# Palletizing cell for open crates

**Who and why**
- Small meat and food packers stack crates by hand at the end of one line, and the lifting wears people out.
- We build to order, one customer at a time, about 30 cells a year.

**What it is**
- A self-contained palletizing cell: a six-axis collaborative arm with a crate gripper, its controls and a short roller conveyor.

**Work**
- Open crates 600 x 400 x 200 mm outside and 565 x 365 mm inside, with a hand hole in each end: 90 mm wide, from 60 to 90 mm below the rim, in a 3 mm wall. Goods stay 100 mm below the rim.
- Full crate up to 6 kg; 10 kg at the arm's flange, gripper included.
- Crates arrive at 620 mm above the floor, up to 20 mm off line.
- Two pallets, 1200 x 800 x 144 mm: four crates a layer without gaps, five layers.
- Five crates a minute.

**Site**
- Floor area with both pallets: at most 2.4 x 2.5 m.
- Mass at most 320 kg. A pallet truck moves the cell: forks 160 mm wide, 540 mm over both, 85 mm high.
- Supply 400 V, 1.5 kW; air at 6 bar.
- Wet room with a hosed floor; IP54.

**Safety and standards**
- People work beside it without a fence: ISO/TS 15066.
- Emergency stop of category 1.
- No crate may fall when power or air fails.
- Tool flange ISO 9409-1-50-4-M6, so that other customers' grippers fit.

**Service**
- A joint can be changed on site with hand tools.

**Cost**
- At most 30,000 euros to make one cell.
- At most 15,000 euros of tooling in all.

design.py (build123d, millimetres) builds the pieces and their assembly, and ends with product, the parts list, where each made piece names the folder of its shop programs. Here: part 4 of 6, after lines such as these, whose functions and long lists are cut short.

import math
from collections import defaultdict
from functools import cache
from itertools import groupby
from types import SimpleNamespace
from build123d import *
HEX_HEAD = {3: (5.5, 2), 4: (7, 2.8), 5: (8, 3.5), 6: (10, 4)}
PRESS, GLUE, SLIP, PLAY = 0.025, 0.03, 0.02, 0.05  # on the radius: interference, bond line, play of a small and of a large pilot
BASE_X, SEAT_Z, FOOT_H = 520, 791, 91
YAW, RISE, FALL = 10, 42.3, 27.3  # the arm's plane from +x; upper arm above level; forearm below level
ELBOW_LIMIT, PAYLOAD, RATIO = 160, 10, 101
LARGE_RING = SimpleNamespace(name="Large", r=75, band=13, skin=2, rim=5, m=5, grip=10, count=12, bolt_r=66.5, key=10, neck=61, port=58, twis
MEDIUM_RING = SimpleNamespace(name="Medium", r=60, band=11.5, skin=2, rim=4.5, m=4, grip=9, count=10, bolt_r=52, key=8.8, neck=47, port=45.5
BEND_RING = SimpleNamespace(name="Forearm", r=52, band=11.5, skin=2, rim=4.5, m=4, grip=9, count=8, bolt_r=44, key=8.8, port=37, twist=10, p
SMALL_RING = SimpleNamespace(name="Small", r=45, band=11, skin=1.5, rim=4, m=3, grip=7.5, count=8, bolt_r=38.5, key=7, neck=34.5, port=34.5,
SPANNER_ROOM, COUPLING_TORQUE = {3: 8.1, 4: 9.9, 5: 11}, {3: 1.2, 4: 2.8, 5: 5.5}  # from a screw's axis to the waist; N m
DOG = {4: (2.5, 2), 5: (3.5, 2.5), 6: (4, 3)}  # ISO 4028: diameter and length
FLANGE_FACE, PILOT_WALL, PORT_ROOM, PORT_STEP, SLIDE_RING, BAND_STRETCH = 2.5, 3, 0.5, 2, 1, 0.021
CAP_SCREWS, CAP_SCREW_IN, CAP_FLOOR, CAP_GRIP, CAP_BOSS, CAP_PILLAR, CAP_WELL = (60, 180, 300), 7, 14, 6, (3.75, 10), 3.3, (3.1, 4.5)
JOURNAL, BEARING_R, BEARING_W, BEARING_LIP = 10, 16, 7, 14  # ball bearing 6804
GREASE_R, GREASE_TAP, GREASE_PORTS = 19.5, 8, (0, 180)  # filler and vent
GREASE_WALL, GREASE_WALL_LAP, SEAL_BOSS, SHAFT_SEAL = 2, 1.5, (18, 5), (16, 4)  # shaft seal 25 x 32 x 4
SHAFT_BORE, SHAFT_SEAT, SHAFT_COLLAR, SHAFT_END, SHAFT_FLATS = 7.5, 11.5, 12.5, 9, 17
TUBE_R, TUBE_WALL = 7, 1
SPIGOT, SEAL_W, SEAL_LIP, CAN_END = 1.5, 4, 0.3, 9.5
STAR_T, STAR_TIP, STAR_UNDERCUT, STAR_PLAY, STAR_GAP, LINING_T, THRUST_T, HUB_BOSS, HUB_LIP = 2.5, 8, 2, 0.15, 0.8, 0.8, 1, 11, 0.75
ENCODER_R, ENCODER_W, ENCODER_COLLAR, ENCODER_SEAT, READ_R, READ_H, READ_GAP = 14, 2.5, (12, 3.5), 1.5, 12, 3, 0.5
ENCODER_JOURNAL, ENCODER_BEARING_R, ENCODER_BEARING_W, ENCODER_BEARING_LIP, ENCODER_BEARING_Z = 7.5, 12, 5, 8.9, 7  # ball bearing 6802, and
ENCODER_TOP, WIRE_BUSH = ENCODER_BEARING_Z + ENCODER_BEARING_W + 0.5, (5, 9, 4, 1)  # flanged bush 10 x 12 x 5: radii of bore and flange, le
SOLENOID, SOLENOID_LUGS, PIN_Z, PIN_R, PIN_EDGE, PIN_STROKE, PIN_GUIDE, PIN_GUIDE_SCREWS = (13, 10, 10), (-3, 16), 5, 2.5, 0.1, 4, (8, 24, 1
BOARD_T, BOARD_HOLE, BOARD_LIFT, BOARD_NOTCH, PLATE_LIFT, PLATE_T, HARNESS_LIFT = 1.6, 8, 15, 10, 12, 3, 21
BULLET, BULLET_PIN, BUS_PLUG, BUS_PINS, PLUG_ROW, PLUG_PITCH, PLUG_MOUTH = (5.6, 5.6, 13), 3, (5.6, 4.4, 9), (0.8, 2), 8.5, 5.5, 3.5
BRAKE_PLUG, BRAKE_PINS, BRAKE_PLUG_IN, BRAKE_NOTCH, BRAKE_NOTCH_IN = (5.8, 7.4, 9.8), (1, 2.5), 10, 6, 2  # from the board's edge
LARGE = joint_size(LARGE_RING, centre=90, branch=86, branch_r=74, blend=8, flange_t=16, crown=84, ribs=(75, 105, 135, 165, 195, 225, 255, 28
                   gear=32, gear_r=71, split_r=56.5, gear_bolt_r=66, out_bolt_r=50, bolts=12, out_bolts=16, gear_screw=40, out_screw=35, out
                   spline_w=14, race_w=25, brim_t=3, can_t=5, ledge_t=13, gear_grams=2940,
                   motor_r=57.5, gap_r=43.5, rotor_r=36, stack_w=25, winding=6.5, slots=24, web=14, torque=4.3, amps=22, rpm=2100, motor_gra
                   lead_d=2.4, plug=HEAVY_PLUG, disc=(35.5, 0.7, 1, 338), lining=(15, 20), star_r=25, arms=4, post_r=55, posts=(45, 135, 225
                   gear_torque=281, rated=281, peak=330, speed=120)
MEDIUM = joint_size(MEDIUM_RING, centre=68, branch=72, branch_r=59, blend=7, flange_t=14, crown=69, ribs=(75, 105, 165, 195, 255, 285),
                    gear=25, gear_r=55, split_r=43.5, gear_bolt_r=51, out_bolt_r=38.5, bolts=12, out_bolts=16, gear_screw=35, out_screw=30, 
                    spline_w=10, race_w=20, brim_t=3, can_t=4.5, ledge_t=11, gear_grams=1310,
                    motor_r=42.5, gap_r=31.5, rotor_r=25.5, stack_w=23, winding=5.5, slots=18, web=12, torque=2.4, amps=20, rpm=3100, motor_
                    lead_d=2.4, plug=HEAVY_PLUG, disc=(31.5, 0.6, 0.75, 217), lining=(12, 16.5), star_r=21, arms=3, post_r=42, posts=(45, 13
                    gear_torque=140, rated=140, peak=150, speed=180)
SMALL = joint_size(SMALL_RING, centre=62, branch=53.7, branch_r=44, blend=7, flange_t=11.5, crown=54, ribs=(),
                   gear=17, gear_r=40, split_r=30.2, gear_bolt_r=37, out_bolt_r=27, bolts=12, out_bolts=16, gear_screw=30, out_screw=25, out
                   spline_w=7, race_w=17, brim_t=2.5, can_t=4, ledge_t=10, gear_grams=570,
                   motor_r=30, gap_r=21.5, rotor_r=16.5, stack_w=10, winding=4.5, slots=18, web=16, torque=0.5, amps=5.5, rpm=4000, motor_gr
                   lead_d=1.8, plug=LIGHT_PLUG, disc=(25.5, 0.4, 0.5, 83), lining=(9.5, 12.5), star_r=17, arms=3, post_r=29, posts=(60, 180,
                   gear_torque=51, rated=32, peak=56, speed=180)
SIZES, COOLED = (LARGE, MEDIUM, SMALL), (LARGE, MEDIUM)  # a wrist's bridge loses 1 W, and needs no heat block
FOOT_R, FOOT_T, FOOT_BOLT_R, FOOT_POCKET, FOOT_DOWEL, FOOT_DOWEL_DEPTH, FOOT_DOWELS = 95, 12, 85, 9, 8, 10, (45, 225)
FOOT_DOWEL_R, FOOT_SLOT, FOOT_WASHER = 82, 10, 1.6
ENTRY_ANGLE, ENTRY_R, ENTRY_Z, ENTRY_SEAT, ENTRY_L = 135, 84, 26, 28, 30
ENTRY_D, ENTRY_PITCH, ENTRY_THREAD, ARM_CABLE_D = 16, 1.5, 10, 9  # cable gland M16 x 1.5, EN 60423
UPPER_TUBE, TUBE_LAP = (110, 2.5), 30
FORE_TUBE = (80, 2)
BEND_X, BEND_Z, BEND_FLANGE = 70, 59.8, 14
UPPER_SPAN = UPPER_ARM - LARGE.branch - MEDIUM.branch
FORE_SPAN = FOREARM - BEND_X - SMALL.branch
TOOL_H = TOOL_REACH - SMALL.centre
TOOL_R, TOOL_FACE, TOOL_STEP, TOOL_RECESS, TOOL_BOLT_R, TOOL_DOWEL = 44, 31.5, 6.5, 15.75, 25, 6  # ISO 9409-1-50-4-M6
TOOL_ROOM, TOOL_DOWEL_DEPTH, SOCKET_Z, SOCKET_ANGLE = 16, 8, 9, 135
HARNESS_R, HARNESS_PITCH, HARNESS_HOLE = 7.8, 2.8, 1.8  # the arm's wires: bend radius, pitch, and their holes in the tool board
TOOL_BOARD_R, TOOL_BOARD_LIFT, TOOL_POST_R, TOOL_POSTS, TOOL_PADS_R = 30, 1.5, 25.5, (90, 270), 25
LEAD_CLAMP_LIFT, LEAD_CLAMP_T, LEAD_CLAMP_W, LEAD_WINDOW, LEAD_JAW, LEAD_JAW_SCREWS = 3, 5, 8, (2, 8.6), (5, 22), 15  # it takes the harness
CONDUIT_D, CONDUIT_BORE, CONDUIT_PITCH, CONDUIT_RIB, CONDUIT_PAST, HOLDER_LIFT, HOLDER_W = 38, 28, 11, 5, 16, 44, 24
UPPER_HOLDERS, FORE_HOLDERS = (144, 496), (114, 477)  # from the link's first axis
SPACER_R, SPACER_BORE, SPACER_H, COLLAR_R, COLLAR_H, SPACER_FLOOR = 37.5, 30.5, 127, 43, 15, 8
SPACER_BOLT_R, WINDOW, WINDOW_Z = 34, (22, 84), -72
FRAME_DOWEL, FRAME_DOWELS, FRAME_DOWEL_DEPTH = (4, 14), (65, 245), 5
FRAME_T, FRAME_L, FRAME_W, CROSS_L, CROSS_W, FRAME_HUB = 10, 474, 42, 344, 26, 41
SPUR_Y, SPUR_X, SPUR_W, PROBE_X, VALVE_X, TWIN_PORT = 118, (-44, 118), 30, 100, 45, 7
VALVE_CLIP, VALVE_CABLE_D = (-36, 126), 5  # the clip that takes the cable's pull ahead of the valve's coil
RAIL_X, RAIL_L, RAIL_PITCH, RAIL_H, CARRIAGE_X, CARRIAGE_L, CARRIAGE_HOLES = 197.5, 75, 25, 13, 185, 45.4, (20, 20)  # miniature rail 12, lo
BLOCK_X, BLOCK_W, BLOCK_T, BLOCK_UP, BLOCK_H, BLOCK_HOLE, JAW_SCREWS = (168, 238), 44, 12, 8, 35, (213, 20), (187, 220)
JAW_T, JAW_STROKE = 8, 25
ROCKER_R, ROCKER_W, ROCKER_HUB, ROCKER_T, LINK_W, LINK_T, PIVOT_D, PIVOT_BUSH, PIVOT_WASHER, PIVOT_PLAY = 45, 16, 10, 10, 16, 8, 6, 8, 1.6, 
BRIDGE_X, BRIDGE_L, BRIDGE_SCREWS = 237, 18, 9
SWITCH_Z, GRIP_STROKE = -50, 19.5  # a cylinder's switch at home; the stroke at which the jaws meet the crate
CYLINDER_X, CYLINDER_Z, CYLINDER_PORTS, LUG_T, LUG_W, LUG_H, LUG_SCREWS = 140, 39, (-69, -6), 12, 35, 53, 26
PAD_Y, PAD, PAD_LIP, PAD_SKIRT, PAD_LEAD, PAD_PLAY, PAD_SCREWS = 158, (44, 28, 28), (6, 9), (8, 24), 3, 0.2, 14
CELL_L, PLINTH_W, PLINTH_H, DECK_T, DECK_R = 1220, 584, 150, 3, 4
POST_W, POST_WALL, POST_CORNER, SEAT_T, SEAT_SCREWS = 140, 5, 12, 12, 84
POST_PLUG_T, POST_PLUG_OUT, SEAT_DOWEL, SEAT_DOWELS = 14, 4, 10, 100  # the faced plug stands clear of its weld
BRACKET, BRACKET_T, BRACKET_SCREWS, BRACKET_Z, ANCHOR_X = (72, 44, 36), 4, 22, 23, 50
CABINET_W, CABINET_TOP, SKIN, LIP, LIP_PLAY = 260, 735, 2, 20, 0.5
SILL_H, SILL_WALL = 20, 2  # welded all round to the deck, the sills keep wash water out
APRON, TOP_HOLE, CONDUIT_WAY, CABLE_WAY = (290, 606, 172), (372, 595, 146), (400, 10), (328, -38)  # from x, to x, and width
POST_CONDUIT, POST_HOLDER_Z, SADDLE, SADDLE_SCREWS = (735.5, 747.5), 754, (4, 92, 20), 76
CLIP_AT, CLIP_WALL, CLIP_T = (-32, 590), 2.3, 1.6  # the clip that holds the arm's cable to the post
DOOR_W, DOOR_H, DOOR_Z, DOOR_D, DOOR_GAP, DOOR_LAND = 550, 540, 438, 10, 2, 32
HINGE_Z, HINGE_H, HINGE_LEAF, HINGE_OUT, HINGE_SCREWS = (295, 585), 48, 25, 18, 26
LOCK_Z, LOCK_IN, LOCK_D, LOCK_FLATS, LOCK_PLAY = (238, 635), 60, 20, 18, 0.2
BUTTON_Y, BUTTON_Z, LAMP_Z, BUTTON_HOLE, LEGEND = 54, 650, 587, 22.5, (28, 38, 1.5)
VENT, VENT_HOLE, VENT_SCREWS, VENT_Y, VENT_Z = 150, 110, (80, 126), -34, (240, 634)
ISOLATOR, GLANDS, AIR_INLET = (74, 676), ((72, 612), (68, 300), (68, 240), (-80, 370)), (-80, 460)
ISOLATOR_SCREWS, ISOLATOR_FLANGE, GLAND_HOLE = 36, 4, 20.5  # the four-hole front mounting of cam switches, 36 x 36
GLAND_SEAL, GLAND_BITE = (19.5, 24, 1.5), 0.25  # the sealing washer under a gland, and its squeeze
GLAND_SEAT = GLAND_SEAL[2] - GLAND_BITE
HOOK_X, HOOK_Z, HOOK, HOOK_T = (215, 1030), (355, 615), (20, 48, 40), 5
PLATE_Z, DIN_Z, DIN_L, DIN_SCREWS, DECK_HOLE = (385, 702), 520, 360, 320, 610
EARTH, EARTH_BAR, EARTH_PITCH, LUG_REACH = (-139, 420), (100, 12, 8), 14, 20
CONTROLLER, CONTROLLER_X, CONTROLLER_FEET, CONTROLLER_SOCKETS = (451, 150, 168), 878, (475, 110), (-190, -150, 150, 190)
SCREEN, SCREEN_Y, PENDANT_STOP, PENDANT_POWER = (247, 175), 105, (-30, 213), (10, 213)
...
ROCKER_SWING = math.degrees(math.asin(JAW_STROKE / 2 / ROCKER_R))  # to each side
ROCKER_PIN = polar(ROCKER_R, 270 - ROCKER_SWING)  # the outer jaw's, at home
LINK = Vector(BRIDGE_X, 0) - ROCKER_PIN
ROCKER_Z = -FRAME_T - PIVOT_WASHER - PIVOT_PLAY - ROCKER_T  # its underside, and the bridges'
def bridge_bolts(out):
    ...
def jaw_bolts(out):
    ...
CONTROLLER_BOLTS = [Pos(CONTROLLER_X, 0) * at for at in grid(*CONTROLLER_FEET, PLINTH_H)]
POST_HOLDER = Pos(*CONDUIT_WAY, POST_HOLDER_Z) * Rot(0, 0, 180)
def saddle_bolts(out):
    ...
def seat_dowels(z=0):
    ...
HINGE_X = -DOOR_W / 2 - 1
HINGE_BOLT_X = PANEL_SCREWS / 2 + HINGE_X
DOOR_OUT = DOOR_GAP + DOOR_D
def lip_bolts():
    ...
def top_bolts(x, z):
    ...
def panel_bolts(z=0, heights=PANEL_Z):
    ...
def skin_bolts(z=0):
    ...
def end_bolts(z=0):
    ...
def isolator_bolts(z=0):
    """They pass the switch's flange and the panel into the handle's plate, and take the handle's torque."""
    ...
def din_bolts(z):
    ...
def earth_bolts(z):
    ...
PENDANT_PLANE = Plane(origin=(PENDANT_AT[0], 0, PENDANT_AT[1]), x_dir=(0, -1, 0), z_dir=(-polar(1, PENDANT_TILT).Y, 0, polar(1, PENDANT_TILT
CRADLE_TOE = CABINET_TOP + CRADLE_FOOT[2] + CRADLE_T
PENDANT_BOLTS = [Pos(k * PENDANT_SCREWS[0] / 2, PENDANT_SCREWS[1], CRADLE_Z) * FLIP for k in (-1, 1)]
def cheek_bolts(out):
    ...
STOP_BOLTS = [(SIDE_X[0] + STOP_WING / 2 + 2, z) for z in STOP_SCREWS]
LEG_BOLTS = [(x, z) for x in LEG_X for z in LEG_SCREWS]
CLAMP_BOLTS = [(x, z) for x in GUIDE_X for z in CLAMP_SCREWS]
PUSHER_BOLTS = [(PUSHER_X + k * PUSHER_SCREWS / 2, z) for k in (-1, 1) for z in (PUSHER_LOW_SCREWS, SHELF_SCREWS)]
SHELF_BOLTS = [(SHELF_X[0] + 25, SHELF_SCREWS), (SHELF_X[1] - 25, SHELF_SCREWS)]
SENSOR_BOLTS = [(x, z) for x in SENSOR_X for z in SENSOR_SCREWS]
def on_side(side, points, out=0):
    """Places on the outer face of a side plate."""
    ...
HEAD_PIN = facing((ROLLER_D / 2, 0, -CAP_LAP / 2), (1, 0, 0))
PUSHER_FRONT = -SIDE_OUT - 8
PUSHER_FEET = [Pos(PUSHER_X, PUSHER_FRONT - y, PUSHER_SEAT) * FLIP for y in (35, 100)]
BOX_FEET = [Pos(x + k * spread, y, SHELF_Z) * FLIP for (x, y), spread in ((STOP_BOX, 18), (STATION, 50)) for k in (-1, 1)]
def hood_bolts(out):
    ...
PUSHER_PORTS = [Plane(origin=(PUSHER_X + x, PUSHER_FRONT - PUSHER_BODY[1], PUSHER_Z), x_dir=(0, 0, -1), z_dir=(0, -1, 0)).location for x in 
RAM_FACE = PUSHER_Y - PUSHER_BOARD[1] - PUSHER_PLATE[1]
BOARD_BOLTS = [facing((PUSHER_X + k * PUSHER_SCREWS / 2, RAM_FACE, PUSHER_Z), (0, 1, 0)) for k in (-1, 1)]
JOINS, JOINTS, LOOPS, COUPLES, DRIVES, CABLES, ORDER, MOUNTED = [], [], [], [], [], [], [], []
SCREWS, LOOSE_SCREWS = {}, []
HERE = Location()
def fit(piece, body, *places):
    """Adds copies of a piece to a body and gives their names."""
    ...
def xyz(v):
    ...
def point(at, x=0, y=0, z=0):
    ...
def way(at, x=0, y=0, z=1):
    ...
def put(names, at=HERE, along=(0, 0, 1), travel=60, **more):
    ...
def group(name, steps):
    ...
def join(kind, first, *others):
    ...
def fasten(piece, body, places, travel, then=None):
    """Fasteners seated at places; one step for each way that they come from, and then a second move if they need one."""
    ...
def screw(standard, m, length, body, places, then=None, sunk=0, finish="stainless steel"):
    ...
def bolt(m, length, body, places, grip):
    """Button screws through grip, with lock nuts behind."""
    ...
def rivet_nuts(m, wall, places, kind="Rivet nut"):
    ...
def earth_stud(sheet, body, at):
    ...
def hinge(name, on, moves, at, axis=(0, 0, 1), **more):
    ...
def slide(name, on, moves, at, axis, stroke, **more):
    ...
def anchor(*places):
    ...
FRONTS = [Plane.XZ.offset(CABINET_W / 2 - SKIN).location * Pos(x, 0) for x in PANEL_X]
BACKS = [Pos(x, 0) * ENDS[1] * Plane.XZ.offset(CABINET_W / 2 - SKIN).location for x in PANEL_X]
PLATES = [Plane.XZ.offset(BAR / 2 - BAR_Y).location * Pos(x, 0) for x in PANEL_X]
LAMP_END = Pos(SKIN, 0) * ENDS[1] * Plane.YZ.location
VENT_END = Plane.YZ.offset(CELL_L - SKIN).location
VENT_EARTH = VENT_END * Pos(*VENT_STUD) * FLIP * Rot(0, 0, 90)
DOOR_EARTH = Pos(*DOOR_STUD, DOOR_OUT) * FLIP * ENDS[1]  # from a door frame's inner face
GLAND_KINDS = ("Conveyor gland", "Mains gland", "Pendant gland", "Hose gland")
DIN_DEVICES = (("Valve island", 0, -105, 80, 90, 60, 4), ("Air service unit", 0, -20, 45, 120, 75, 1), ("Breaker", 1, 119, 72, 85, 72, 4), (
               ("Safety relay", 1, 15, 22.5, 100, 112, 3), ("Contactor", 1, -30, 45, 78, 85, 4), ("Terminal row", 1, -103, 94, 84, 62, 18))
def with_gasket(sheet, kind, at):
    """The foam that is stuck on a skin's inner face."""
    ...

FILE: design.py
def lay_out_cabinet():
    for k, at in enumerate(PLATES):
        steps = [put(fit("Mounting plate", "cell", at), at)]
        rail_at = at * Pos(0, DIN_Z, SKIN)
        rail = fit("DIN rail", "cell", rail_at)
        steps += [put(rail, at), *bolt(4, 10, "cell", [at * hole for hole in din_bolts(SKIN + 1)], SKIN + 1)]
        for name, plate, x, *_ in sorted(DIN_DEVICES, key=lambda device: device[2]):
            if plate == k:
                device = fit(name, "cell", rail_at * Pos(x, 0))
                steps.append(put(device, at, (1, 0, 0), DIN_L))  # its clip also snaps on and off from the front
                join("clamp", device, rail)
        steps += [put(fit("Earth bar", "cell", at * Pos(0, 0, SKIN)), at), *bolt(4, 16, "cell", [at * hole for hole in earth_bolts(SKIN + EARTH_BAR[2])], SKIN + EARTH_BAR[2])]
        ORDER.append({"put": group(f"mounting plate {k + 1}", steps), "path": [[0, -8, 0], [650 * (2 * k - 1), 0, 0]]})
        ORDER.extend(screw("ISO7380", 4, 10, "cell", [at * hole for hole in panel_bolts(SKIN, PLATE_Z)]))
    ORDER.append({"put": fit("Controller", "cell", Pos(CONTROLLER_X, 0, PLINTH_H)), "path": [[0, 0, SILL_H + 5], [620, 0, 0]]})
    ORDER.extend(screw("ISO7380", 5, 12, "cell", [hole * Pos(0, 0, 2) for hole in CONTROLLER_BOLTS]))

    at, face = LAMP_END, LAMP_END * Pos(0, 0, SKIN)
    panel = fit("Lamp panel", "cell", at)
    steps = [put(panel, at), with_gasket(panel, "End gasket", at)]
    spots = [Pos(k * BUTTON_Y, y) for y in (BUTTON_Z, LAMP_Z) for k in (-1, 1)]
    steps.append(put(fit("Legend plate", "cell", *[face * spot for spot in spots[:2]]), at))
    steps.append(put(fit("Push button", "cell", *[face * spot * Pos(0, 0, LEGEND[2]) for spot in spots[:2]]) + fit("White lamp", "cell", face * spots[2]) + fit("Amber lamp", "cell", face * spots[3]), at))
    steps.append(put(fit("Panel nut", "cell", *[at * spot * FLIP for spot in spots]), at, (0, 0, -1)))
    ORDER.append(put(group("lamp end", steps), at, travel=100))
    at, face = VENT_END, VENT_END * Pos(0, 0, SKIN)
    panel = fit("Vent panel", "cell", at)
    steps = [put(panel, at), *earth_stud(panel, "cell", VENT_EARTH), with_gasket(panel, "End gasket", at), put(fit("Filter vent", "cell", *[face * Pos(VENT_Y, y) for y in VENT_Z]), at)]
    steps += screw("ISO7380", 4, 8, "cell", [at * Pos(VENT_Y, y) * hole * FLIP for y in VENT_Z for hole in grid(*VENT_SCREWS)])
    steps.append(put(fit("Isolator plate", "cell", face * Pos(*ISOLATOR)) + fit("Isolator knob", "cell", face * Pos(*ISOLATOR)), at))
    steps.append(put(fit("Isolator switch", "cell", at * Pos(*ISOLATOR)), at, (0, 0, -1)))
    steps += screw("ISO7380", 4, 12, "cell", [at * Pos(*ISOLATOR) * hole * FLIP for hole in isolator_bolts(-ISOLATOR_FLANGE)], sunk=50)
    steps.append(put(fit("Gland seal", "cell", *[face * Pos(*spot) for spot in (*GLANDS, AIR_INLET)]), at))
    steps.append(put([fit(kind, "cell", face * Pos(*spot, GLAND_SEAT))[0] for kind, spot in zip(GLAND_KINDS, GLANDS)], at))
    steps.append(put(fit("Air inlet", "cell", face * Pos(*AIR_INLET, GLAND_SEAT)), at))
    steps.append(put(fit("Gland nut", "cell", *[at * Pos(*spot) * FLIP for spot in (*GLANDS, AIR_INLET)]), at, (0, 0, -1)))
    ORDER.append(put(group("vent end", steps), at, travel=100))
    ORDER.extend(screw("ISO7380", 4, 10, "cell", [at * hole for at in (LAMP_END, VENT_END) for hole in end_bolts(SKIN)]))

    for at, x, middle in zip(BACKS, HOOK_X, PANEL_X):
        panel = fit("Back panel", "cell", at)
        hooks = fit("Cable hook", "cell", at * Pos(middle - x, HOOK_Z[0], SKIN) * ENDS[1], at * Pos(middle - x, HOOK_Z[1], SKIN))
        join("weld", panel, hooks)
        ORDER.append(put(group(f"back at {x}", [put(panel, at), put(hooks, at), with_gasket(panel, "Panel gasket", at)]), at))
    for side, at in zip(("left", "right"), FRONTS):
        lay_out_door(f"{side} door", at)
    ORDER.extend(screw("ISO7380", 4, 10, "cell", [at * hole for at in BACKS + FRONTS for hole in skin_bolts(SKIN)]))
    top, apron, way_in = fit("Cabinet top", "cell", HERE), fit("Top apron", "cell", Pos(0, 0, CABINET_TOP)), Pos(*CABLE_WAY, CABINET_TOP)
    collar = fit("Post collar", "cell", Pos(BASE_X, 0, CABINET_TOP + SKIN))
    join("glue", apron, top, collar)
    steps = [put(top), with_gasket(top, "Top gasket", Pos(0, 0, CABINET_TOP - SKIN)), put(apron), put(fit("Arm gland", "cell", way_in * Pos(0, 0, SKIN - GLAND_BITE)))]
    steps.append(put(fit("Gland nut", "cell", way_in * Pos(0, 0, -SKIN) * FLIP), along=(0, 0, -1)))
    ORDER.extend([put(group("top", steps), travel=100), put(collar)])
    ORDER.extend(screw("ISO7380", 4, 12, "cell", lip_bolts()) + screw("ISO7380", 4, 10, "cell", top_bolts(CELL_L - BAR_X, CABINET_TOP)))
    ring, conduit = fit("Post conduit ring", "cell", POST_HOLDER), fit("Post conduit", "cell", Pos(*CONDUIT_WAY, POST_CONDUIT[0]))
    ORDER.append(put(fit("Post saddle", "cell", POST_HOLDER) + ring))
    seal = fit("Conduit seal", "cell", Pos(*CONDUIT_WAY, POST_CONDUIT[0] - CONDUIT_PAST))
    ORDER.extend(screw("ISO7380", 5, 10, "cell", [POST_HOLDER * hole for hole in saddle_bolts(SADDLE[0])]))
    ORDER.append(put(group("conduit end", [put(conduit), put(seal, along=(0, 0, -1))])))
    join("clamp", conduit, ring)
    join("press", conduit, seal)

    at = PENDANT_PLANE.location
    foot, cradle = fit("Cradle foot", "cell", Pos(0, 0, CABINET_TOP)), fit("Cradle", "cell", at)
    join("weld", foot, cradle)
    ORDER.append(put(group("cradle", [put(foot), put(cradle)])))
    ORDER.extend(screw("ISO7380", 4, 16, "cell", top_bolts(BAR_X, CRADLE_TOE)) + screw("ISO7380", 4, 12, "cell", top_bolts(CRADLE_BAR, CABINET_TOP + CRADLE_FOOT[2])))
    stop_at = at * Pos(*PENDANT_STOP)
    ORDER.append(put(fit("Pendant", "cell", at) + fit("Pendant screen", "cell", at) + fit("Pendant stop collar", "cell", stop_at) + fit("Pendant stop head", "cell", stop_at), at))
    ORDER.extend(screw("ISO7380", 4, 8, "cell", [at * hole for hole in PENDANT_BOLTS]))
    ORDER.extend([put(fit("Right cheek", "cell", at), at, (1, 0, 0), 80), put(fit("Left cheek", "cell", at), at, (-1, 0, 0), 80)])
    ORDER.extend(bolt(4, 12, "cell", [at * hole for hole in cheek_bolts(SKIN)], SKIN + CRADLE_T))


def lay_out_door(name, frame_at):
    at = frame_at * Pos(0, 0, SKIN)
    door = fit("Door", name, at)
    gasket = fit("Door gasket", name, at * Pos(0, DOOR_Z, DOOR_OUT - SKIN))
    join("glue", door, gasket)
    steps, locks = [put(door, at), *earth_stud(door, name, frame_at * DOOR_EARTH), put(gasket, at, (0, 0, -1))], {}
    for level, y in zip(("lower", "upper"), LOCK_Z):
        lock, spot = f"{name} {level} lock", at * Pos(DOOR_W / 2 - LOCK_IN, y, DOOR_OUT)
        steps.append(put(fit("Lock body", name, spot) + fit("Lock spindle", lock, spot), at))
        steps.append(put(fit("Gland nut", name, spot * Pos(0, 0, -SKIN) * FLIP), at, (0, 0, -1)))
        locks[lock] = spot
    pins = [at * Pos(HINGE_X, y, HINGE_OUT) for y in HINGE_Z]
    for pin in pins:
        steps.append(put(fit("Hinge frame leaf", "cell", pin) + fit("Hinge door leaf", name, pin), at))
    steps += bolt(4, 12, name, [pin * Pos(HINGE_BOLT_X, k * HINGE_SCREWS / 2, -2.5) for pin in pins for k in (-1, 1)], HINGE_OUT - 2.5 - DOOR_OUT + SKIN)
    frame = fit("Door frame", "cell", frame_at)
    steps += [put(frame, at, (0, 0, -1)), with_gasket(frame, "Panel gasket", frame_at)]
    for lock, spot in locks.items():
        steps.append(put(fit("Lock tongue", lock, spot * Pos(0, 0, -DOOR_OUT - SKIN)), at, (0, 0, -1)))
        steps += screw("ISO7380", 5, 8, lock, [spot * Pos(0, 0, -DOOR_OUT - SKIN - 3) * FLIP])
    ORDER.append(put(group(name, steps), at))
    ORDER.extend(screw("ISO7380", 4, 25, "cell", [pin * Pos(-HINGE_BOLT_X, k * HINGE_SCREWS / 2, -2.5) for pin in pins for k in (-1, 1)]))
    hinge(name, "cell", name, pins[0], (0, -1, 0), range=[0, 180], after=dict.fromkeys(locks, 90))
    for (lock, spot), turn in zip(locks.items(), (1, -1)):
        hinge(lock, name, lock, spot, (0, 0, turn), range=[0, 90])


def lay_out_conveyor():
    feet = [Pos(x, 0) * turn * Pos(0, -LEG_Y) for x in LEG_X for turn in ENDS]
    soles, legs = fit("Sole", "cell", *feet), fit("Leg", "cell", *feet)
    middle = sum(LEG_X) / 2
    near = fit("Long rail", "cell", *[Pos(middle, -LEG_Y, z) for z in LONG_RAILS[::2]]) + fit("Box rail", "cell", Pos(middle, -LEG_Y, LONG_RAILS[1]))
    far = fit("Long rail", "cell", *[Pos(middle, LEG_Y, z) for z in LONG_RAILS])
    cross = [fit("Cross rail", "cell", *[Pos(x, 0, z) for z in CROSS_RAILS]) for x in LEG_X]
    for sole, leg in zip(soles, legs):
        join("weld", [sole], [leg])
    join("weld", legs[::2], near)
    join("weld", legs[1::2], far)
    join("weld", legs[:2], cross[0])
    join("weld", legs[2:], cross[1])
    MOUNTED.extend(soles)
    stand = group("stand", [put(soles), put(legs), put(near, along=(0, -1, 0)), put(far, along=(0, 1, 0)), put(cross[0], along=(-1, 0, 0)), put(cross[1], along=(1, 0, 0))])
    ORDER.append(put(stand, along=(1, 0, 0)))
    anchor(*[at * Pos(0, 5 - ANCHOR_X, SOLE[2]) for at in feet])

    for leg, foot in zip(legs, feet):
        rivet_nuts(5, [leg], [foot * facing((0, -LEG / 2, z), (0, -1, 0)) for z in LEG_SCREWS])

    box_at = Plane.XZ.offset(LANE / 2).location * Pos(JUNCTION_X, LONG_RAILS[1])
    ORDER.append(put(fit("Junction box", "cell", box_at) + fit("Junction box lid", "cell", box_at * Pos(0, 0, JUNCTION[1] - 20)), box_at))
    ORDER.extend(screw("ISO4762", 5, 12, "cell", [box_at * Pos(k * JUNCTION_SCREWS / 2, 0, -LEG_WALL) * FLIP for k in (-1, 1)], then=[0, LEG, 0]))
    ORDER.append(put(fit("Near side", "cell", Plane.XZ.offset(LANE / 2).location), along=(0, -1, 0)))
    ORDER.append(put(fit("Far side", "cell", Plane.XZ.offset(-SIDE_OUT).location), along=(0, 1, 0)))
    ORDER.extend(screw("ISO7380", 5, 16, "cell", on_side(-1, LEG_BOLTS) + on_side(1, LEG_BOLTS)))
    ORDER.append(put(fit("End stop", "cell", HERE), travel=130))
    ORDER.extend(bolt(5, 16, "cell", on_side(-1, STOP_BOLTS) + on_side(1, STOP_BOLTS), SIDE_T + SHELF_T))

    wheels = []
    for k, x in enumerate(ROLLER_XS):
        name, at = f"roller {k + 1}", Plane(origin=(x, 0, ROLLER_Z), x_dir=(1, 0, 0), z_dir=(0, 1, 0)).location
        if k == MOTOR_ROLLER:
            wheel, axle = fit("Motor roller", name, at), fit("Motor roller axle", "cell", at)
            ORDER.append(put(wheel + axle))
            DRIVES.append({"joint": name, "by": axle + wheel, "rated": 1, "peak": 3, "speed": 1150})
        else:
            tube = fit("Roller tube", name, at * Pos(0, 0, END_CAP - ROLLER_END))
            cap = fit("Roller cap", name, at * Pos(0, 0, END_CAP - ROLLER_END) * FLIP)
            wheel = fit("Drive head", name, at * Pos(0, 0, ROLLER_END - DRIVE_HEAD))
            pin_at = at * Pos(0, 0, ROLLER_END - DRIVE_HEAD) * HEAD_PIN * Pos(0, 0, -6.2)
            pin, axle = fit("Roller pin", name, pin_at), fit("Axle", "cell", at)
            join("press", tube, cap, wheel, pin)
            steps = [put(tube), put(cap, at, (0, 0, -1)), put(wheel, at), put(pin, pin_at, travel=10), put(axle, at, travel=LANE + 10)]
            for end, turn in ((wheel, HERE), (cap, FLIP)):
                seat = at * turn * Pos(0, 0, ROLLER_END - CAP_BEARING[1])
                outer, inner = fit("Roller bearing outer ring", name, seat), fit("Roller bearing inner ring", "cell", seat)
                join("press", end, outer)
                join("press", axle, inner)  # a push fit on ground bar, with retaining compound
                steps.append(put(outer + inner, seat, travel=10))
            ORDER.append(put(group(name, steps)))
        hinge(name, "cell", name, at, (0, 0, -1))
        wheels += wheel
    for k, x in enumerate(ROLLER_XS[:-1]):
        belt = fit("Round belt", "cell", Plane.XZ.location * Pos(x, ROLLER_Z, -BELT_Y[k % 2]))
        ORDER.append({"put": belt, "in_place": "threaded"})  # cord, welded endless on the rollers
        follower, driver = (k, k + 1) if k < MOTOR_ROLLER else (k + 1, k)
        COUPLES.append({"follows": f"roller {follower + 1}", "drive": f"roller {driver + 1}", "between": [wheels[follower], wheels[driver]], "belt": belt[0]})
    ORDER.extend(screw("ISO7380", 6, 12, "cell", [at for side in (-1, 1) for at in on_side(side, [(x, ROLLER_Z) for x in ROLLER_XS])]))

    for side in (-1, 1):
        clamps = [Pos(x, 0) * ENDS[side > 0] * Plane.XZ.offset(SIDE_OUT).location for x in GUIDE_X]
        ORDER.append(put(fit("Rod clamp", "cell", *clamps), clamps[0]))
        ORDER.extend(screw("ISO4762", 5, 20, "cell", on_side(side, CLAMP_BOLTS, CLAMP[1])))
        back = FAR_GUIDE_Y + GUIDE[0] if side > 0 else -SIDE_OUT
        seats = [Pos(x, back, GUIDE_Z) * ENDS[side < 0] * Plane.XZ.location for x in GUIDE_X]
        ORDER.append(put(fit("Guide rod", "cell", *seats), seats[0], (0, 0, -1), ROD_L))
        guides = fit("Long guide", "cell", Pos(CONVEYOR_MID, back, GUIDE_Z) * Plane.XZ.location) if side > 0 else fit("Short guide", "cell", *seats)
        ORDER.append(put(guides, seats[0]))
        ORDER.extend(screw("ISO4762", 6, 20, "cell", [at * Pos(0, 0, GUIDE[0] - 7) for at in seats], then=[0, 0, 100]))
        ORDER.extend(screw("ISO4017", 6, 16, "cell", [Pos(x, side * (SIDE_OUT + CLAMP[1] / 2), GUIDE_Z + ROD_D / 2 + 16) for x in GUIDE_X]))
    sensors = [Pos(x, 0) * ENDS[1] * Plane.XZ.offset(SIDE_OUT).location for x in SENSOR_X]
    ORDER.append(put(fit("Crate sensor", "cell", *sensors), sensors[0]))
    ORDER.extend(screw("ISO7380", 5, 10, "cell", on_side(1, SENSOR_BOLTS, 4)))

    shelf = fit("Pusher shelf", "cell", HERE)
    gussets = fit("Gusset", "cell", *[Plane.YZ.offset(PUSHER_X - SHELF_T / 2 + k * (PUSHER_BODY[0] / 2 - GUSSET_IN - SHELF_T / 2)).location for k in (-1, 1)])
    join("weld", shelf, gussets)
    ORDER.append(put(group("pusher shelf", [put(shelf), put(gussets, along=(0, -1, -1))]), along=(0, -1, 0)))
    ORDER.append(put(fit("Button shelf", "cell", HERE), along=(0, 1, 0)))
    ORDER.extend(screw("ISO7380", 5, 8, "cell", on_side(-1, PUSHER_BOLTS, SHELF_T) + on_side(1, SHELF_BOLTS, SHELF_T)))
    cylinder, ram = fit("Pusher cylinder", "cell", HERE), fit("Pusher ram", "pusher", HERE)
    stop_at, station_at = Pos(*STOP_BOX, SHELF_Z), Pos(*STATION, SHELF_Z)
    ORDER.extend([put(cylinder + ram), put(fit("Air elbow", "cell", *PUSHER_PORTS), PUSHER_PORTS[0])])
    ORDER.append(put(fit("Stop box", "cell", stop_at) + fit("Stop box lid", "cell", stop_at * Pos(0, 0, BOX_SEAM)) + fit("Stop collar", "cell", stop_at * Pos(0, 0, 60)) + fit("Stop head", "cell", stop_at * Pos(0, 0, 60))))
    ORDER.append(put(fit("Button station", "cell", station_at) + fit("Button station lid", "cell", station_at * Pos(0, 0, BOX_SEAM))))
    ORDER.extend(screw("ISO7380", 4, 10, "cell", [at * Pos(0, 0, SHELF_T) for at in PUSHER_FEET + BOX_FEET]))
    ORDER.append(put(fit("Pusher plate", "pusher", Pos(PUSHER_X, RAM_FACE, PUSHER_Z) * Rot(-90, 0, 0))))
    ORDER.append(put(fit("Pusher board", "pusher", Pos(CONVEYOR_MID, PUSHER_Y - PUSHER_BOARD[1], PUSHER_Z) * Rot(-90, 0, 0))))
    ORDER.extend(screw("ISO4762", 6, 20, "pusher", [at * Pos(0, 0, PUSHER_PLATE[1] + PUSHER_BOARD[1] - 7) for at in BOARD_BOLTS], then=[0, 0, 100]))
    ORDER.append(put(fit("Hood", "cell", HERE), travel=80))
    ORDER.extend(screw("ISO7380", 4, 8, "cell", hood_bolts(SKIN)))
    slide("pusher", "cell", "pusher", Pos(PUSHER_X, PUSHER_FRONT, PUSHER_Z), (0, 1, 0), PUSHER_STROKE)
    DRIVES.append({"joint": "pusher", "by": cylinder + ram, "rated": 104, "peak": 121, "speed": 100})


def port(s):
    return branch_plane(s).location


# The arm's frames. A joint's frame has z toward its cap and x toward its branch; its flange's frame is clocked to the piece that it is bolted to.
FLANGE_1 = Pos(BASE_X, 0, SEAT_Z + FOOT_H)
JOINT_1 = FLANGE_1 * Rot(0, 0, YAW - 90)
FLANGE_2 = JOINT_1 * port(LARGE)
JOINT_2 = FLANGE_2 * Rot(0, 0, RISE - 90)
UPPER = JOINT_2 * port(LARGE)
JOINT_3 = UPPER * Pos(0, 0, UPPER_SPAN) * FLIP * port(MEDIUM).inverse()
FLANGE_3 = JOINT_3 * Rot(0, 0, 180 - RISE - FALL)
FORE = FLANGE_3 * BEND_PORT.location
JOINT_4 = FORE * Pos(0, 0, FORE_SPAN) * FLIP * port(SMALL).inverse()
FLANGE_4 = JOINT_4 * Rot(0, 0, -FALL)
JOINT_5 = FLANGE_4 * port(SMALL).inverse()
FLANGE_5 = JOINT_5 * Rot(0, 0, -90)
JOINT_6 = FLANGE_5 * port(SMALL).inverse()
FLANGE_6 = JOINT_6 * Rot(0, 0, 180 - YAW)
LEAD_CLAMP = FLANGE_6 * Pos(0, 0, TOOL_BOARD_LIFT + BOARD_T + LEAD_CLAMP_LIFT - TOOL_ROOM)
TOOL = FLANGE_6 * Pos(0, 0, -TOOL_H)
GRIPPER = TOOL * Pos(0, 0, -SPACER_H)


def turns(drawn, limit=360):
    return [round(-limit - drawn, 1), round(limit - drawn, 1)]


# The ranges are the joints' own
# With conduit and hoses on, the controller keeps to what these reach, in degrees from the pose as drawn: base -115 to 130, wrist 1 -80 to 30, wrists 2 and 3 15 and 120 each way.
# That takes in all four crates of five layers, on both pallets.
# name, size, housing's frame, flange's frame, housing's body, flange's body, whether the housing is the moving side, range from the pose as drawn
AXES = (("base", LARGE, JOINT_1, FLANGE_1, "shoulder link", "cell", True, turns(YAW)),
        ("shoulder", LARGE, JOINT_2, FLANGE_2, "upper arm", "shoulder link", True, turns(RISE)),
        ("elbow", MEDIUM, JOINT_3, FLANGE_3, "upper arm", "forearm", False, turns(-RISE - FALL, ELBOW_LIMIT)),
        ("wrist 1", SMALL, JOINT_4, FLANGE_4, "forearm", "wrist link 1", False, turns(-FALL)),
        ("wrist 2", SMALL, JOINT_5, FLANGE_5, "wrist link 1", "wrist link 2", False, turns(-90)),
        ("wrist 3", SMALL, JOINT_6, FLANGE_6, "wrist link 2", "hand", False, turns(-YAW)))


def coupling_screws(ring, body, at):
    """They go in half a turn loose, to wait for their flange."""
    steps = fasten(f"Coupling screw M{ring.m}", body, [at * hole for hole in coupling_bolts(ring, ring.rim)], coupling_screw_length(ring) + 2)
    LOOSE_SCREWS.append((at.position, steps[0]["put"]))
    return steps


def couple(names, ring, flange, has_flange, body):
    """The keyholes pass over the screws' heads, and a short turn seats them. The alignment screws, which are in body, clock the flange;
    then its screws are tightened crosswise from the side, with the cover band rolled back."""
    (m, length), sign = ring.lock, 1 if has_flange else -1
    ORDER.append(put(names, flange, (0, 0, sign), 30, turn={"at": point(flange), "axis": way(flange), "angle": -sign * ring.twist}))
    ORDER.extend(fasten(f"Alignment screw M{m}", body, [flange * at for at in lock_places(ring, ring.port - PLAY - DOG[m][1] + length)], length + 6))
    screws = next(screws for at, screws in LOOSE_SCREWS if (at - flange.position).length < 1)
    ORDER[-1]["then_tighten"] = {"screws": screws, "newton_metres": COUPLING_TORQUE[ring.m], "with": f"open torque spanner {HEX_HEAD[ring.m][0]}"}

def lay_out_joint(name, s, at, flange, body, out, moving, span):
    """Gives the joint, and the steps that close it once its harness is plugged in."""
    n, rotor, brake, front = s.name, f"{name} rotor", f"{name} brake", (0, 0, -1)
    can, stator = fit(f"{n} motor can", body, at), fit(f"{n} stator", body, at)
    rear, nose = at * Pos(0, 0, s.rear), at * Pos(0, 0, s.hub + SPIGOT - BEARING_W)
    outer, inner = fit("Bearing outer ring", body, rear), fit("Bearing inner ring", rotor, rear)
    shaft, hub, magnets = (fit(f"{n} {piece}", rotor, at) for piece in ("motor shaft", "rotor hub", "rotor"))
    grub = screw("ISO4026", 4, 4, rotor, [at * set_screw_place(s, SHAFT_SEAT + PRESS + 4)], sunk=s.rotor_r - SHAFT_SEAT)
    spindle = group(f"{name} spindle", [put(shaft, at), put(hub, at, travel=90), *grub, put(magnets, at, travel=90)])
    wall, lip = fit(f"{n} grease wall", body, at), fit("Shaft seal", body, at * Pos(0, 0, s.can - SEAL_BOSS[1]))
    sealed = group(f"{name} grease wall", [put(wall, at), put(lip, at, front)])
    star, linings = fit(f"{n} brake star", brake, at * Pos(0, 0, s.star)), fit(f"{n} brake lining", brake, at * Pos(0, 0, s.thrust + THRUST_T), at * Pos(0, 0, s.star + STAR_T + GLUE))
    lined = group(f"{name} star", [put(star, at), put(linings[:1], at, front), put(linings[1:], at)])
    spring, thrust = fit(f"{n} brake spring", rotor, at), fit(f"{n} thrust washer", rotor, at * Pos(0, 0, s.thrust))
    wave, collar, ring = fit("Wave washer", body, rear * Pos(0, 0, BEARING_W)), fit(f"{n} brake hub", rotor, at), fit("Motor encoder ring", rotor, at * Pos(0, 0, s.encoder))
    motor = group(f"{name} motor", [put(can, at), put(wave, at, front), put(outer + inner, at, front), put(stator, at, front), put(spindle, at, front, 100), put(sealed, at, front),
                                    put(fit("Brake shim", rotor, at * Pos(0, 0, s.shim)), at), put(spring, at), put(thrust, at), put(lined, at), put(collar, at), put(ring, at)])
    join("glue", can, stator, outer, wall)
    join("press", wall, lip)
    join("glue", star, linings)
    join("glue", hub, magnets)
    join("glue", collar, ring)

    disc, tube = fit(f"{n} output flange", out, flange), fit(f"{n} wire tube", out, at * Pos(0, 0, -FLANGE_FACE))
    nose_outer, nose_inner = fit("Bearing outer ring", out, nose), fit("Bearing inner ring", rotor, nose)
    grease = screw("ISO7380", 3, 6, out, [flange * spot * FLIP for spot in circle_of(GREASE_R, GREASE_PORTS, -FLANGE_FACE)])
    output = group(f"{name} output", [put(disc, at), put(nose_outer + nose_inner, at), put(tube, at, front, 170), *grease])
    join("glue", disc, tube)
    join("press", disc, nose_outer)

    cam, hat = fit(f"{n} wave generator", rotor, at), fit(f"{n} flexspline", body, at)
    spline = fit(f"{n} circular spline", out, flange)
    gear = cam + hat + spline + fit(f"{n} output bearing outer ring", body, at) + fit(f"{n} output bearing inner ring", out, flange)
    housing, seal = fit(f"{n} housing", body, at), fit(f"{n} output seal", body, at)
    steps = [put(housing, at), put(motor, at, front, 130), put(gear, at, front, 70)]
    steps += screw("ISO4762", s.m, s.gear_screw, body, [at * hole * FLIP for hole in gear_bolts(s, s.race + 2)], finish="blackened steel")  # class 12.9
    steps += [put(seal, at, front), put(fit(f"{n} slide ring", body, at * Pos(0, 0, s.ring.band - SLIDE_RING)), at, front), put(output, at, front, 170)]
    steps += screw("ISO4762", s.m, s.out_screw, out, [flange * hole * FLIP for hole in output_bolts(s, output_screw_z(s))], finish="blackened steel")
    band = fit(f"{n} cover band", out, flange)
    steps.append(put(band, at, front))
    join("press", band, disc)
    join("press", housing, seal)
    join("press", shaft, hub, cam, inner, nose_inner, collar)

    solenoid = fit("Brake solenoid", body, at * solenoid_place(s)) + fit("Brake pin", f"{name} brake pin", at * solenoid_place(s))
    guide_at = at * pin_guide_place(s)
    steps.append(put(group(f"{name} catch", [put(solenoid, at), put(fit("Pin guide", body, guide_at), guide_at, (-1, 0, 0), 15)]), at))
    steps += screw("ISO4762", 4, 16, body, [guide_at * hole for hole in pin_guide_screws(PIN_GUIDE[2])])
    steps += screw("ISO4762", 2, 5, body, [at * solenoid_place(s) * hole for hole in solenoid_screws(1)])
    steps.append(put(fit(f"Standoff {BOARD_LIFT}", body, *[at * spot for spot in circle_of(s.post_r, s.posts, s.can_top)]), at))
    board = fit(f"{n} board", body, at * Pos(0, 0, s.board))
    heads = fit("Read head", body, at * Pos(-READ_R, 0, s.board - READ_H), at * Pos(-READ_R, 0, s.board + BOARD_T))
    plugs = [fit(piece, body, at * plug_place(s, k, onward))[0] for k, (piece, _) in POLES.items() for onward in (False, True)]
    plugs += fit(f"{s.plug.name} motor plug", body, at * motor_plug_place(s, s.board + BOARD_T)) + fit("Brake plug", body, at * brake_plug_place(s, s.board + BOARD_T))
    join("solder", board, heads, plugs)
    steps.append(put(group(f"{name} board", [put(board, at), put(heads[:1], at, front), put(heads[1:] + plugs, at)]), at, travel=90))
    reading = at * Pos(0, 0, s.reading)
    carrier, scale = fit("Encoder hub", out, reading), fit("Output encoder ring", out, reading)
    join("glue", carrier, scale)
    steps.append(put(group(f"{name} encoder", [put(carrier, at), put(scale, at, front)]), at))
    steps += fasten("Cone screw M2x4", out, [reading * encoder_screw(TUBE_R + 3.5)], 7)
    steps.append(put(fit(f"Standoff {PLATE_LIFT}", body, *[at * spot for spot in circle_of(s.post_r, s.posts, s.board + BOARD_T)]), at))
    plate, seat = fit(f"{n} cooling plate", body, at * Pos(0, 0, s.plate)), reading * Pos(0, 0, ENCODER_BEARING_Z)
    steady_outer, steady_inner = fit("Encoder bearing outer ring", body, seat), fit("Encoder bearing inner ring", out, seat)
    join("press", plate, steady_outer)
    join("press", carrier, steady_inner)  # a push fit, j6
    cooler = [put(plate, at), put(steady_outer + steady_inner, at)]
    if s in COOLED:
        block, pad = fit("Heat block", body, at * heat_block_place(s)), fit("Gap pad", body, at * heat_block_place(s))
        join("glue", block, plate, pad)
        cooler += [put(block, at, front), put(pad, at, front)]
    steps.append(put(group(f"{name} cooler", cooler), at))
    steps += screw("ISO7380", 3, 8, body, [at * spot for spot in circle_of(s.post_r, s.posts, s.plate + PLATE_T)])
    liner = fit("Wire bush", out, reading * Pos(0, 0, ENCODER_TOP))
    join("press", carrier, liner)
    steps.append(put(liner, at))
    steps += coupling_screws(s.ring, body, at * port(s))
    cap, gasket = fit(f"{n} cap", body, at), fit(f"{n} cap gasket", body, at * cap_seat(s).location)
    join("glue", cap, gasket)
    closing = [put(group(f"{name} cap", [put(cap, at), put(gasket, at, front)]), at), *screw("ISO7380", 3, CAP_FLOOR + CAP_GRIP, body, [at * spot for spot in cap_bolts(s, CAP_FLOOR)], sunk=30)]

    hinge(name, *((out, body) if moving else (body, out)), at, range=span)
    hinge(rotor, body, rotor, at)
    # The board switches the brake's solenoid, whose pin is no axis of the controller
    hinge(brake, rotor, brake, at, holds_by=thrust + linings[:1])  # the star slips on its linings' outer faces when the pin catches it
    slide(f"{name} brake pin", body, f"{name} brake pin", at * solenoid_place(s) * Pos(0, 0, PIN_Z), (-1, 0, 0), PIN_STROKE, holds_by=solenoid)
    COUPLES.append({"follows": rotor, "drive": name, "ratio": -RATIO if moving else RATIO, "between": cam + (hat if moving else spline), "unit": True})
    DRIVES.append({"joint": name, "by": stator + magnets, "rated": s.rated, "peak": s.peak, "speed": s.speed, "brake": True})
    return group(name, steps), closing


def holder_places(at, offset, tube, stations):
    """x points from the tube's axis to the conduit, which lies on top of the arm."""
    turn = 90 if way(at, 0, 1, 0)[2] > 0 else -90
    return [at * Pos(0, 0, s - offset) * Rot(0, 0, turn) for s in stations]


UPPER_STRAPS = holder_places(UPPER, LARGE.branch, UPPER_TUBE, UPPER_HOLDERS)
FORE_STRAPS = holder_places(FORE, BEND_X, FORE_TUBE, FORE_HOLDERS)


def lay_out_link(name, body, at, span, first, last, straps):
    far = at * Pos(0, 0, span) * FLIP
    tube = fit(f"{name} tube", body, at * Pos(0, 0, first.length))
    steps, rings, lift = [put(tube, at)], [], Pos(first.tube[0] / 2 + HOLDER_LIFT, 0)
    for spot, side in zip(straps, (-1, 1)):
        strap = fit(f"{name} strap", body, spot)
        rings += fit(f"{name} conduit ring", body, spot * lift)
        steps.append(put(strap + rings[-1:], at, (0, 0, side), 100))
        join("clamp", strap, tube)
    conduit = fit(f"{name} conduit", body, straps[0] * lift)
    steps.append(put(conduit, at, travel=500))
    join("clamp", conduit, rings)
    for end, spot in ((first, at), (last, far)):
        fitting, band = fit(end.name, body, spot), fit(f"{end.ring.name} cover band", body, spot)
        pin = fit("Tube pin", body, spot * tube_pin(end) * FLIP)
        steps += [put(fitting, spot, (0, 0, -1), 80), put(pin, spot * tube_pin(end), travel=10), put(band, spot, (0, 0, -1))]
        join("glue", tube, fitting)
        join("press", fitting, pin)
        join("press", band, fitting)
    return group(f"{name.lower()} link", steps), far


def lay_out_arm():
    seat = Pos(BASE_X, 0, SEAT_Z)
    pins, plate = fit("Seat dowel", "cell", *[seat * spot for spot in seat_dowels(-SEAT_T - POST_PLUG_T)]), fit("Seat plate", "cell", seat)
    join("press", ["Post plug-1"], pins)
    ORDER.extend([put(pins), put(plate), *screw("ISO4762", 8, 25, "cell", [seat * spot for spot in grid(SEAT_SCREWS, SEAT_SCREWS)])])
    dowels = fit("Foot dowel", "cell", *[seat * spot for spot in circle_of(FOOT_DOWEL_R, FOOT_DOWELS, -SEAT_T)])
    join("press", plate, dowels)
    foot, entry, earth = fit("Foot", "cell", seat), fit("Cable entry", "cell", seat * entry_place()), seat * foot_earth()
    steps = [put(foot), put(entry, seat * entry_place()), put(fit("Earth lug", "cell", earth), earth), *screw("ISO7380", 5, 8, "cell", [earth * Pos(0, 0, 0.8)])]
    ORDER.extend([put(dowels), put(group("foot", steps))])
    pockets = [seat * spot for spot in circle_of(FOOT_BOLT_R, evenly(4, 0), FOOT_T)]
    ORDER.extend(fasten("Washer M8", "cell", pockets, 90) + screw("ISO4762", 8, 25, "cell", [at * Pos(0, 0, FOOT_WASHER) for at in pockets]))
    ORDER.extend(coupling_screws(LARGE_RING, "cell", FLANGE_1))

    joints, closings = zip(*[lay_out_joint(*axis) for axis in AXES])
    upper, upper_far = lay_out_link("Upper", "upper arm", UPPER, *UPPER_LINK, UPPER_STRAPS)
    fore, fore_far = lay_out_link("Forearm", "forearm", FORE, *FORE_LINK, FORE_STRAPS)
    bend = group("bend", [put(fit("Elbow bend", "forearm", FLANGE_3)), *coupling_screws(MEDIUM_RING, "forearm", FLANGE_3), *coupling_screws(BEND_RING, "forearm", FORE)])
    socket_at, posts = FLANGE_6 * socket_place(), [FLANGE_6 * spot for spot in circle_of(TOOL_POST_R, TOOL_POSTS, -TOOL_ROOM)]
    steps = [put(fit("Tool flange", "hand", FLANGE_6)), put(fit("Tool socket", "hand", socket_at), socket_at), put(fit("Board spacer", "hand", *posts))]
    board_top = TOOL_BOARD_LIFT + BOARD_T
    steps += [put(fit("Tool board", "hand", FLANGE_6 * Pos(0, 0, TOOL_BOARD_LIFT - TOOL_ROOM))), put(fit("Clamp spacer", "hand", *[at * Pos(0, 0, board_top) for at in posts]))]
    clamp = [put(fit("Lead clamp", "hand", LEAD_CLAMP)), put(fit("Lead jaw", "hand", LEAD_CLAMP), LEAD_CLAMP, (1, 0, 0), 15)]
    clamp += screw("ISO4762", 2, 10, "hand", [LEAD_CLAMP * hole for hole in lead_jaw_screws(LEAD_JAW[0])])
    steps += [put(group("lead clamp", clamp)), *screw("ISO7380", 3, 16, "hand", [LEAD_CLAMP * spot for spot in circle_of(TOOL_POST_R, TOOL_POSTS, LEAD_CLAMP_T)])]
    flange = group("tool flange", steps + coupling_screws(SMALL_RING, "hand", FLANGE_6))
    couple(joints[0], LARGE_RING, FLANGE_1, True, "cell")
    couple(joints[1], LARGE_RING, FLANGE_2, True, "shoulder link")
    couple(upper, LARGE_RING, UPPER, True, "upper arm")
    couple(joints[2], MEDIUM_RING, upper_far, False, "upper arm")
    couple(bend, MEDIUM_RING, FLANGE_3, False, "forearm")
    couple(fore, BEND_RING, FORE, True, "forearm")
    couple(joints[3], SMALL_RING, fore_far, False, "forearm")
    couple(joints[4], SMALL_RING, FLANGE_4, False, "wrist link 1")
    couple(joints[5], SMALL_RING, FLANGE_5, False, "wrist link 2")
    couple(flange, SMALL_RING, FLANGE_6, False, "hand")
    ORDER.extend(sum(closings, []))


def switch_z(turn):
    """The outer cylinder's switch tells that the jaws are home, the inner one's that they stand on a crate's walls and have not run on."""
    return SWITCH_Z + (0 if turn is ENDS[0] else GRIP_STROKE)


def lay_out_jaw_linkage():
    """Each pivot is a shoulder screw from below, with a washer over the piece that turns on it."""
    at, below, shoulder = GRIPPER, (0, 0, -1), PIVOT_WASHER + 2 * PIVOT_PLAY

    def pivot(body, seat, length):
        return put(fit("Washer M6", body, seat * Pos(0, 0, -PIVOT_WASHER)), along=below), *fasten(f"Shoulder screw {PIVOT_D}x{length:g}", body, [seat * FLIP], 25)

    rocker_at = at * Pos(0, 0, ROCKER_Z) * Rot(0, 0, 90 - ROCKER_SWING)
    rocker, bush = fit("Rocker", "rocker", rocker_at), fit("Rocker bush", "rocker", rocker_at)
    join("press", rocker, bush)
    washer, pin = pivot("hand", at * Pos(0, 0, -FRAME_T), ROCKER_T + shoulder)
    steps = [washer, put(group("rocker", [put(rocker), put(bush)]), along=below), pin]
    hinge("rocker", "hand", "rocker", rocker_at)
    for side, turn in zip(("outer", "inner"), ENDS):
        link, near, far = f"{side} link", at * turn * Pos(ROCKER_PIN.X, ROCKER_PIN.Y, ROCKER_Z), at * turn * Pos(BRIDGE_X, 0, ROCKER_Z)
        washers, pins = zip(pivot("rocker", near, LINK_T + shoulder), pivot(f"{side} jaw", far, LINK_T + shoulder))
        link_at = near * Pos(0, 0, -PIVOT_WASHER - PIVOT_PLAY - LINK_T) * Rot(0, 0, math.degrees(math.atan2(LINK.Y, LINK.X)))
        steps += [*washers, put(fit("Jaw link", link, link_at), along=below), *pins]
        hinge(link, "rocker", link, near)
        LOOPS.append({"between": [link, f"{side} jaw"], "at": point(far), "axis": way(far)})
    return steps


def lay_out_gripper():
    at, below = GRIPPER, (0, 0, -1)
    spacer, dowel = fit("Gripper spacer", "hand", TOOL), fit("Tool dowel", "hand", TOOL * Pos(TOOL_BOLT_R, 0, -SPACER_FLOOR))
    join("press", spacer, dowel)
    ORDER.append(put(group("spacer", [put(spacer), put(dowel)]), along=below))
    ORDER.extend(screw("ISO4762", 6, 16, "hand", [TOOL * spot * FLIP for spot in circle_of(TOOL_BOLT_R, evenly(4), -SPACER_FLOOR)]))

    frame, dowels = fit("Gripper frame", "hand", at), fit("Frame dowel", "hand", *[at * spot for spot in circle_of(SPACER_BOLT_R, FRAME_DOWELS, -FRAME_T)])
    join("press", frame, dowels)
    steps = [put(frame), put(dowels)]
    for name, turn in zip(("outer jaw", "inner jaw"), ENDS):
        end = at * turn
        steps.append(put(fit("Jaw rail", "hand", end * Pos(RAIL_X, 0)) + fit("Jaw carriage", name, end * Pos(CARRIAGE_X, 0))))
        steps += screw("ISO4762", 4, 14, "hand", [end * spot * Pos(0, 0, -FRAME_T) * FLIP for spot in RAIL_SCREWS[:3]])
        steps.append(put(fit("Jaw block", name, end)))
        steps += screw("ISO4762", 3, 10, name, [end * Pos(CARRIAGE_X, 0) * spot for spot in grid(*CARRIAGE_HOLES, RAIL_H + BLOCK_T - 5)])
        barrel_at = end * Pos(CYLINDER_X, 0, CYLINDER_Z) * Rot(0, 90, 0)
        barrel, rod = fit("Jaw cylinder", "hand", barrel_at), fit("Jaw cylinder rod", name, barrel_at)
        switch = fit("Cylinder switch", "hand", barrel_at * Pos(0, 0, switch_z(turn)))
        back, front = (end * Pos(CYLINDER_X + x, 0, CYLINDER_Z + 9) * turn * Rot(0, 0, 90 + (30 if turn is ENDS[0] else -30)) for x in CYLINDER_PORTS)
        elbows = fit("Check valve", "hand", back) + fit("Air elbow", "hand", front)
        drive = group(f"{name} cylinder", [put(fit("Cylinder lug", "hand", end * Pos(CYLINDER_X + LUG_T / 2, 0))), put(barrel + rod + switch, end, (-1, 0, 0), 120), put(elbows)])
        steps.append({"put": drive, "path": [way(end, -20, 0, 0), [0, 0, 70]]})
        steps.append(put(fit("Lock nut M6", name, end * facing((BLOCK_X[1], 0, CYLINDER_Z), (1, 0, 0))), end, (1, 0, 0)))
        for side, offset in ((-1, BLOCK_W / 2), (1, -BLOCK_W / 2 - JAW_T)):
            steps.append(put(fit("Jaw plate", name, end * Plane.XZ.offset(offset).location), end, (0, side, 0)))
        steps += screw("ISO7380", 4, 16, name, [end * spot for spot in jaw_bolts(JAW_T)])
        steps.append(put(fit("Jaw bridge", name, end), along=below))
        steps += screw("ISO7380", 4, 16, name, [end * spot for spot in bridge_bolts(JAW_T)])
        slide(name, "hand", name, end * Pos(CARRIAGE_X, 0, RAIL_H), (1, 0, 0), JAW_STROKE)
        DRIVES.append({"joint": name, "by": barrel + rod, "rated": 104, "peak": 121, "speed": 100})
    steps.append(put(fit("Side pad", "hand", *[at * turn * Pos(0, PAD_Y) for turn in ENDS])))
    steps.append(put(fit("Air valve", "hand", at * Pos(VALVE_X, SPUR_Y))))
    clip = at * Pos(*VALVE_CLIP) * Rot(0, 0, 90)
    steps += [put(fit("Valve cable clip", "hand", clip)), *screw("ISO7380", 4, 10, "hand", [clip * Pos(0, 0, CLIP_T)])]
    steps.append(put(fit("Air regulator", "hand", at) + fit("Regulator knob", "hand", at)))
    steps.append(put(fit("Crate probe", "hand", at * Pos(PROBE_X, SPUR_Y)), travel=70))
    for length, spots in ((16, LUG_BOLTS + VALVE_BOLTS + REGULATOR_BOLTS), (20, PAD_BOLTS)):
        steps += screw("ISO4762", 4, length, "hand", [at * spot * Pos(0, 0, -FRAME_T) * FLIP for spot in spots])
    ORDER.append(put(group("gripper", steps + lay_out_jaw_linkage()), along=below, travel=110))
    ORDER.extend(screw("ISO4762", 4, 16, "hand", [at * spot * Pos(0, 0, -FRAME_T) * FLIP for spot in SPACER_BOLTS]))


# ======== Cables and hoses
def run(body, at, *points):
    """Points given in the frame at, each carried by body."""
    return [(body, Vector(*point(at, *p))) for p in points]


def fixed(*points):
    return run("cell", HERE, *points)


def bent(r, corners):
    """Straight runs with a bend of radius r at each corner."""
    ways = [(b[1] - a[1]).normalized() for a, b in zip(corners, corners[1:])]
    stops = [(*corners[0], ways[0])]
    for (body, corner), a, b in zip(corners[1:], ways, ways[1:]):
        back = r * math.tan(math.radians(a.get_angle(b)) / 2)
        if (corner - a * back - stops[-1][1]).length > 0.3:
            stops.append((body, corner - a * back, a))
        if back > 0.3:
            stops.append((body, corner + b * back, b))
    return stops + [(*corners[-1], ways[-1])] * ((corners[-1][1] - stops[-1][1]).length > 0.3)


def draped(before, points, after):
    """A hanging stretch through points, between two that are already laid."""
    spots = [before[-1][1], *(p for _, p in points), after[0][1]]
    return before + [(body, b, ((b - a).normalized() + (c - b).normalized()).normalized()) for (body, _), a, b, c in zip(points, spots, spots[1:], spots[2:])] + after


def end_at(body, at, spot, heading):
    return [(body, Vector(*point(at, *spot)), Vector(*way(at, *heading)).normalized())]


def cable(d, finish, stops):
    CABLES.append({"d": d, "finish": finish, "through": [[body, xyz(spot), xyz(heading)] for body, spot, heading in stops]})


def wire(d, finish, *points):
    cable(d, finish, bent(3.2 * d, fixed(*points)))


RED_LEAD, BLACK_LEAD, GREY_LEAD, EARTH_LEAD, HOSE = "#c0281e rubber", "black rubber", "#8d9094 rubber", "#7ba428 rubber", "#1f7fd8 rubber"
LIVE_LEAD, NEUTRAL_LEAD, CONDUIT_BLACK = "#6b4226 rubber", "#6fb0e8 rubber", "#26282c plastic"
HARNESS = ((2.4, RED_LEAD, -1), (2, "#e6e6e0 rubber", 0), (2.4, BLACK_LEAD, 1))  # +48 V, bus pair, 0 V; their place across the bundle


def through_shaft(axis, k):
    """From the board's upright plug over the cooling plate and down the wire tube to the output side."""
    _, s, at, _, body, out, *_ = axis
    pad, y, top = plug_pad(s, k, False), k * HARNESS_PITCH, s.board + BOARD_T + HARNESS_LIFT
    return run(body, at, (*pad, s.board + BOARD_T + POLES[k][1][2]), (*pad, top), (0, y, top), (0, y, s.board)) + run(out, at, (0, y, s.hub))


def through_branch(axis, k):
    """From the board's lying plug past its edge and down beside the motor to the middle of the branch."""
    _, s, at, _, body, *_ = axis
    x, y, z, side = s.plug_r + PLUG_MOUTH, plug_pad(s, k, True)[1], s.board + BOARD_T + BULLET[0] / 2, k * HARNESS_PITCH
    return run(body, at, (x, y, z), (x + 9, y, z), (x + 9, side, s.centre), (s.branch - FLANGE_FACE - 1, side, s.centre))


def lay_out_arm_wiring():
    base, shoulder, elbow, wrist_1, wrist_2, wrist_3 = AXES
    seat, socket, tool_board = Pos(BASE_X, 0, SEAT_Z), FLANGE_6 * socket_place(), TOOL_BOARD_LIFT + BOARD_T - TOOL_ROOM
    entry = seat * entry_place()
    for d, finish, k in HARNESS:
        side = k * HARNESS_PITCH
        hops = (through_shaft(base, k) + run("cell", JOINT_1, (0, side, ENTRY_Z - FOOT_H + 20)) + run("cell", entry, (0, side, -50), (0, side, -ENTRY_THREAD)),
                through_branch(base, k) + through_shaft(shoulder, k)[::-1],
                through_branch(shoulder, k) + through_branch(elbow, k)[::-1],
                through_shaft(elbow, k) + run("forearm", JOINT_3, (0, side, -35)) + run("forearm", FORE, (0, side, -35)) + through_branch(wrist_1, k)[::-1],
                through_shaft(wrist_1, k) + through_branch(wrist_2, k)[::-1],
                through_shaft(wrist_2, k) + through_branch(wrist_3, k)[::-1],
                through_shaft(wrist_3, k) + run("hand", FLANGE_6, (0, -side, 0), (0, -side, tool_board)))
        for hop in hops:
            cable(d, finish, bent(HARNESS_R, hop))
    pads = polar(TOOL_PADS_R, SOCKET_ANGLE)
    cable(1.2, GREY_LEAD, bent(3.7, run("hand", FLANGE_6, (pads.X, pads.Y, tool_board), (pads.X, pads.Y, -SOCKET_Z)) + run("hand", socket, (0, 0, -7))))  # a flat cable of 8
    lug = run("cell", seat * foot_earth(), (LUG_REACH, 0, 2.5), (LUG_REACH + 25, 0, 2.5))
    cable(3, EARTH_LEAD, bent(9.5, lug + run("cell", entry, (HARNESS_PITCH, 0, -50), (HARNESS_PITCH, 0, -ENTRY_THREAD))))
    for _, s, at, _, body, *_ in AXES:
        x, z = s.plug_r + s.plug.size[0] / 2, s.board + BOARD_T + s.plug.size[2] / 2
        for k, finish in zip((-1, 0, 1), (RED_LEAD, "#e6e6e0 rubber", BLACK_LEAD)):  # motor phases
            y, r = k * s.plug.pitch, 3 * s.lead_d + 0.1
            cable(s.lead_d, finish, bent(r, run(body, at * Rot(0, 0, s.lead_angle), (lead_r(s), y, s.stack_top + s.winding), (lead_r(s), y, s.can_top + 1),
                                                (x + r, y, z - 1.6 * r), (x + r, y, z), (x, y, z))))
        plug, notch, r = s.board_r - BRAKE_PLUG_IN, s.board_r - BRAKE_NOTCH_IN, 3.2
        start, low, high = min(notch, Vector(*point(solenoid_place(s))[:2]).length + 4), s.can_top + SOLENOID[2], s.board + BOARD_T + BRAKE_PLUG[2]
        under = [(start, low + r), (notch, low + r)] if start < notch else []
        for k, finish in ((-1, RED_LEAD), (1, BLACK_LEAD)):  # the brake's leads come up through the board's notch, and their plug goes in from above
            corners = [(start, low), *under, (notch, high + r), (plug, high + r), (plug, high)]
            cable(1, finish, bent(r, run(body, at * Rot(0, 0, -s.lead_angle), *[(x, k * BRAKE_PINS[1] / 2, z) for x, z in corners])))
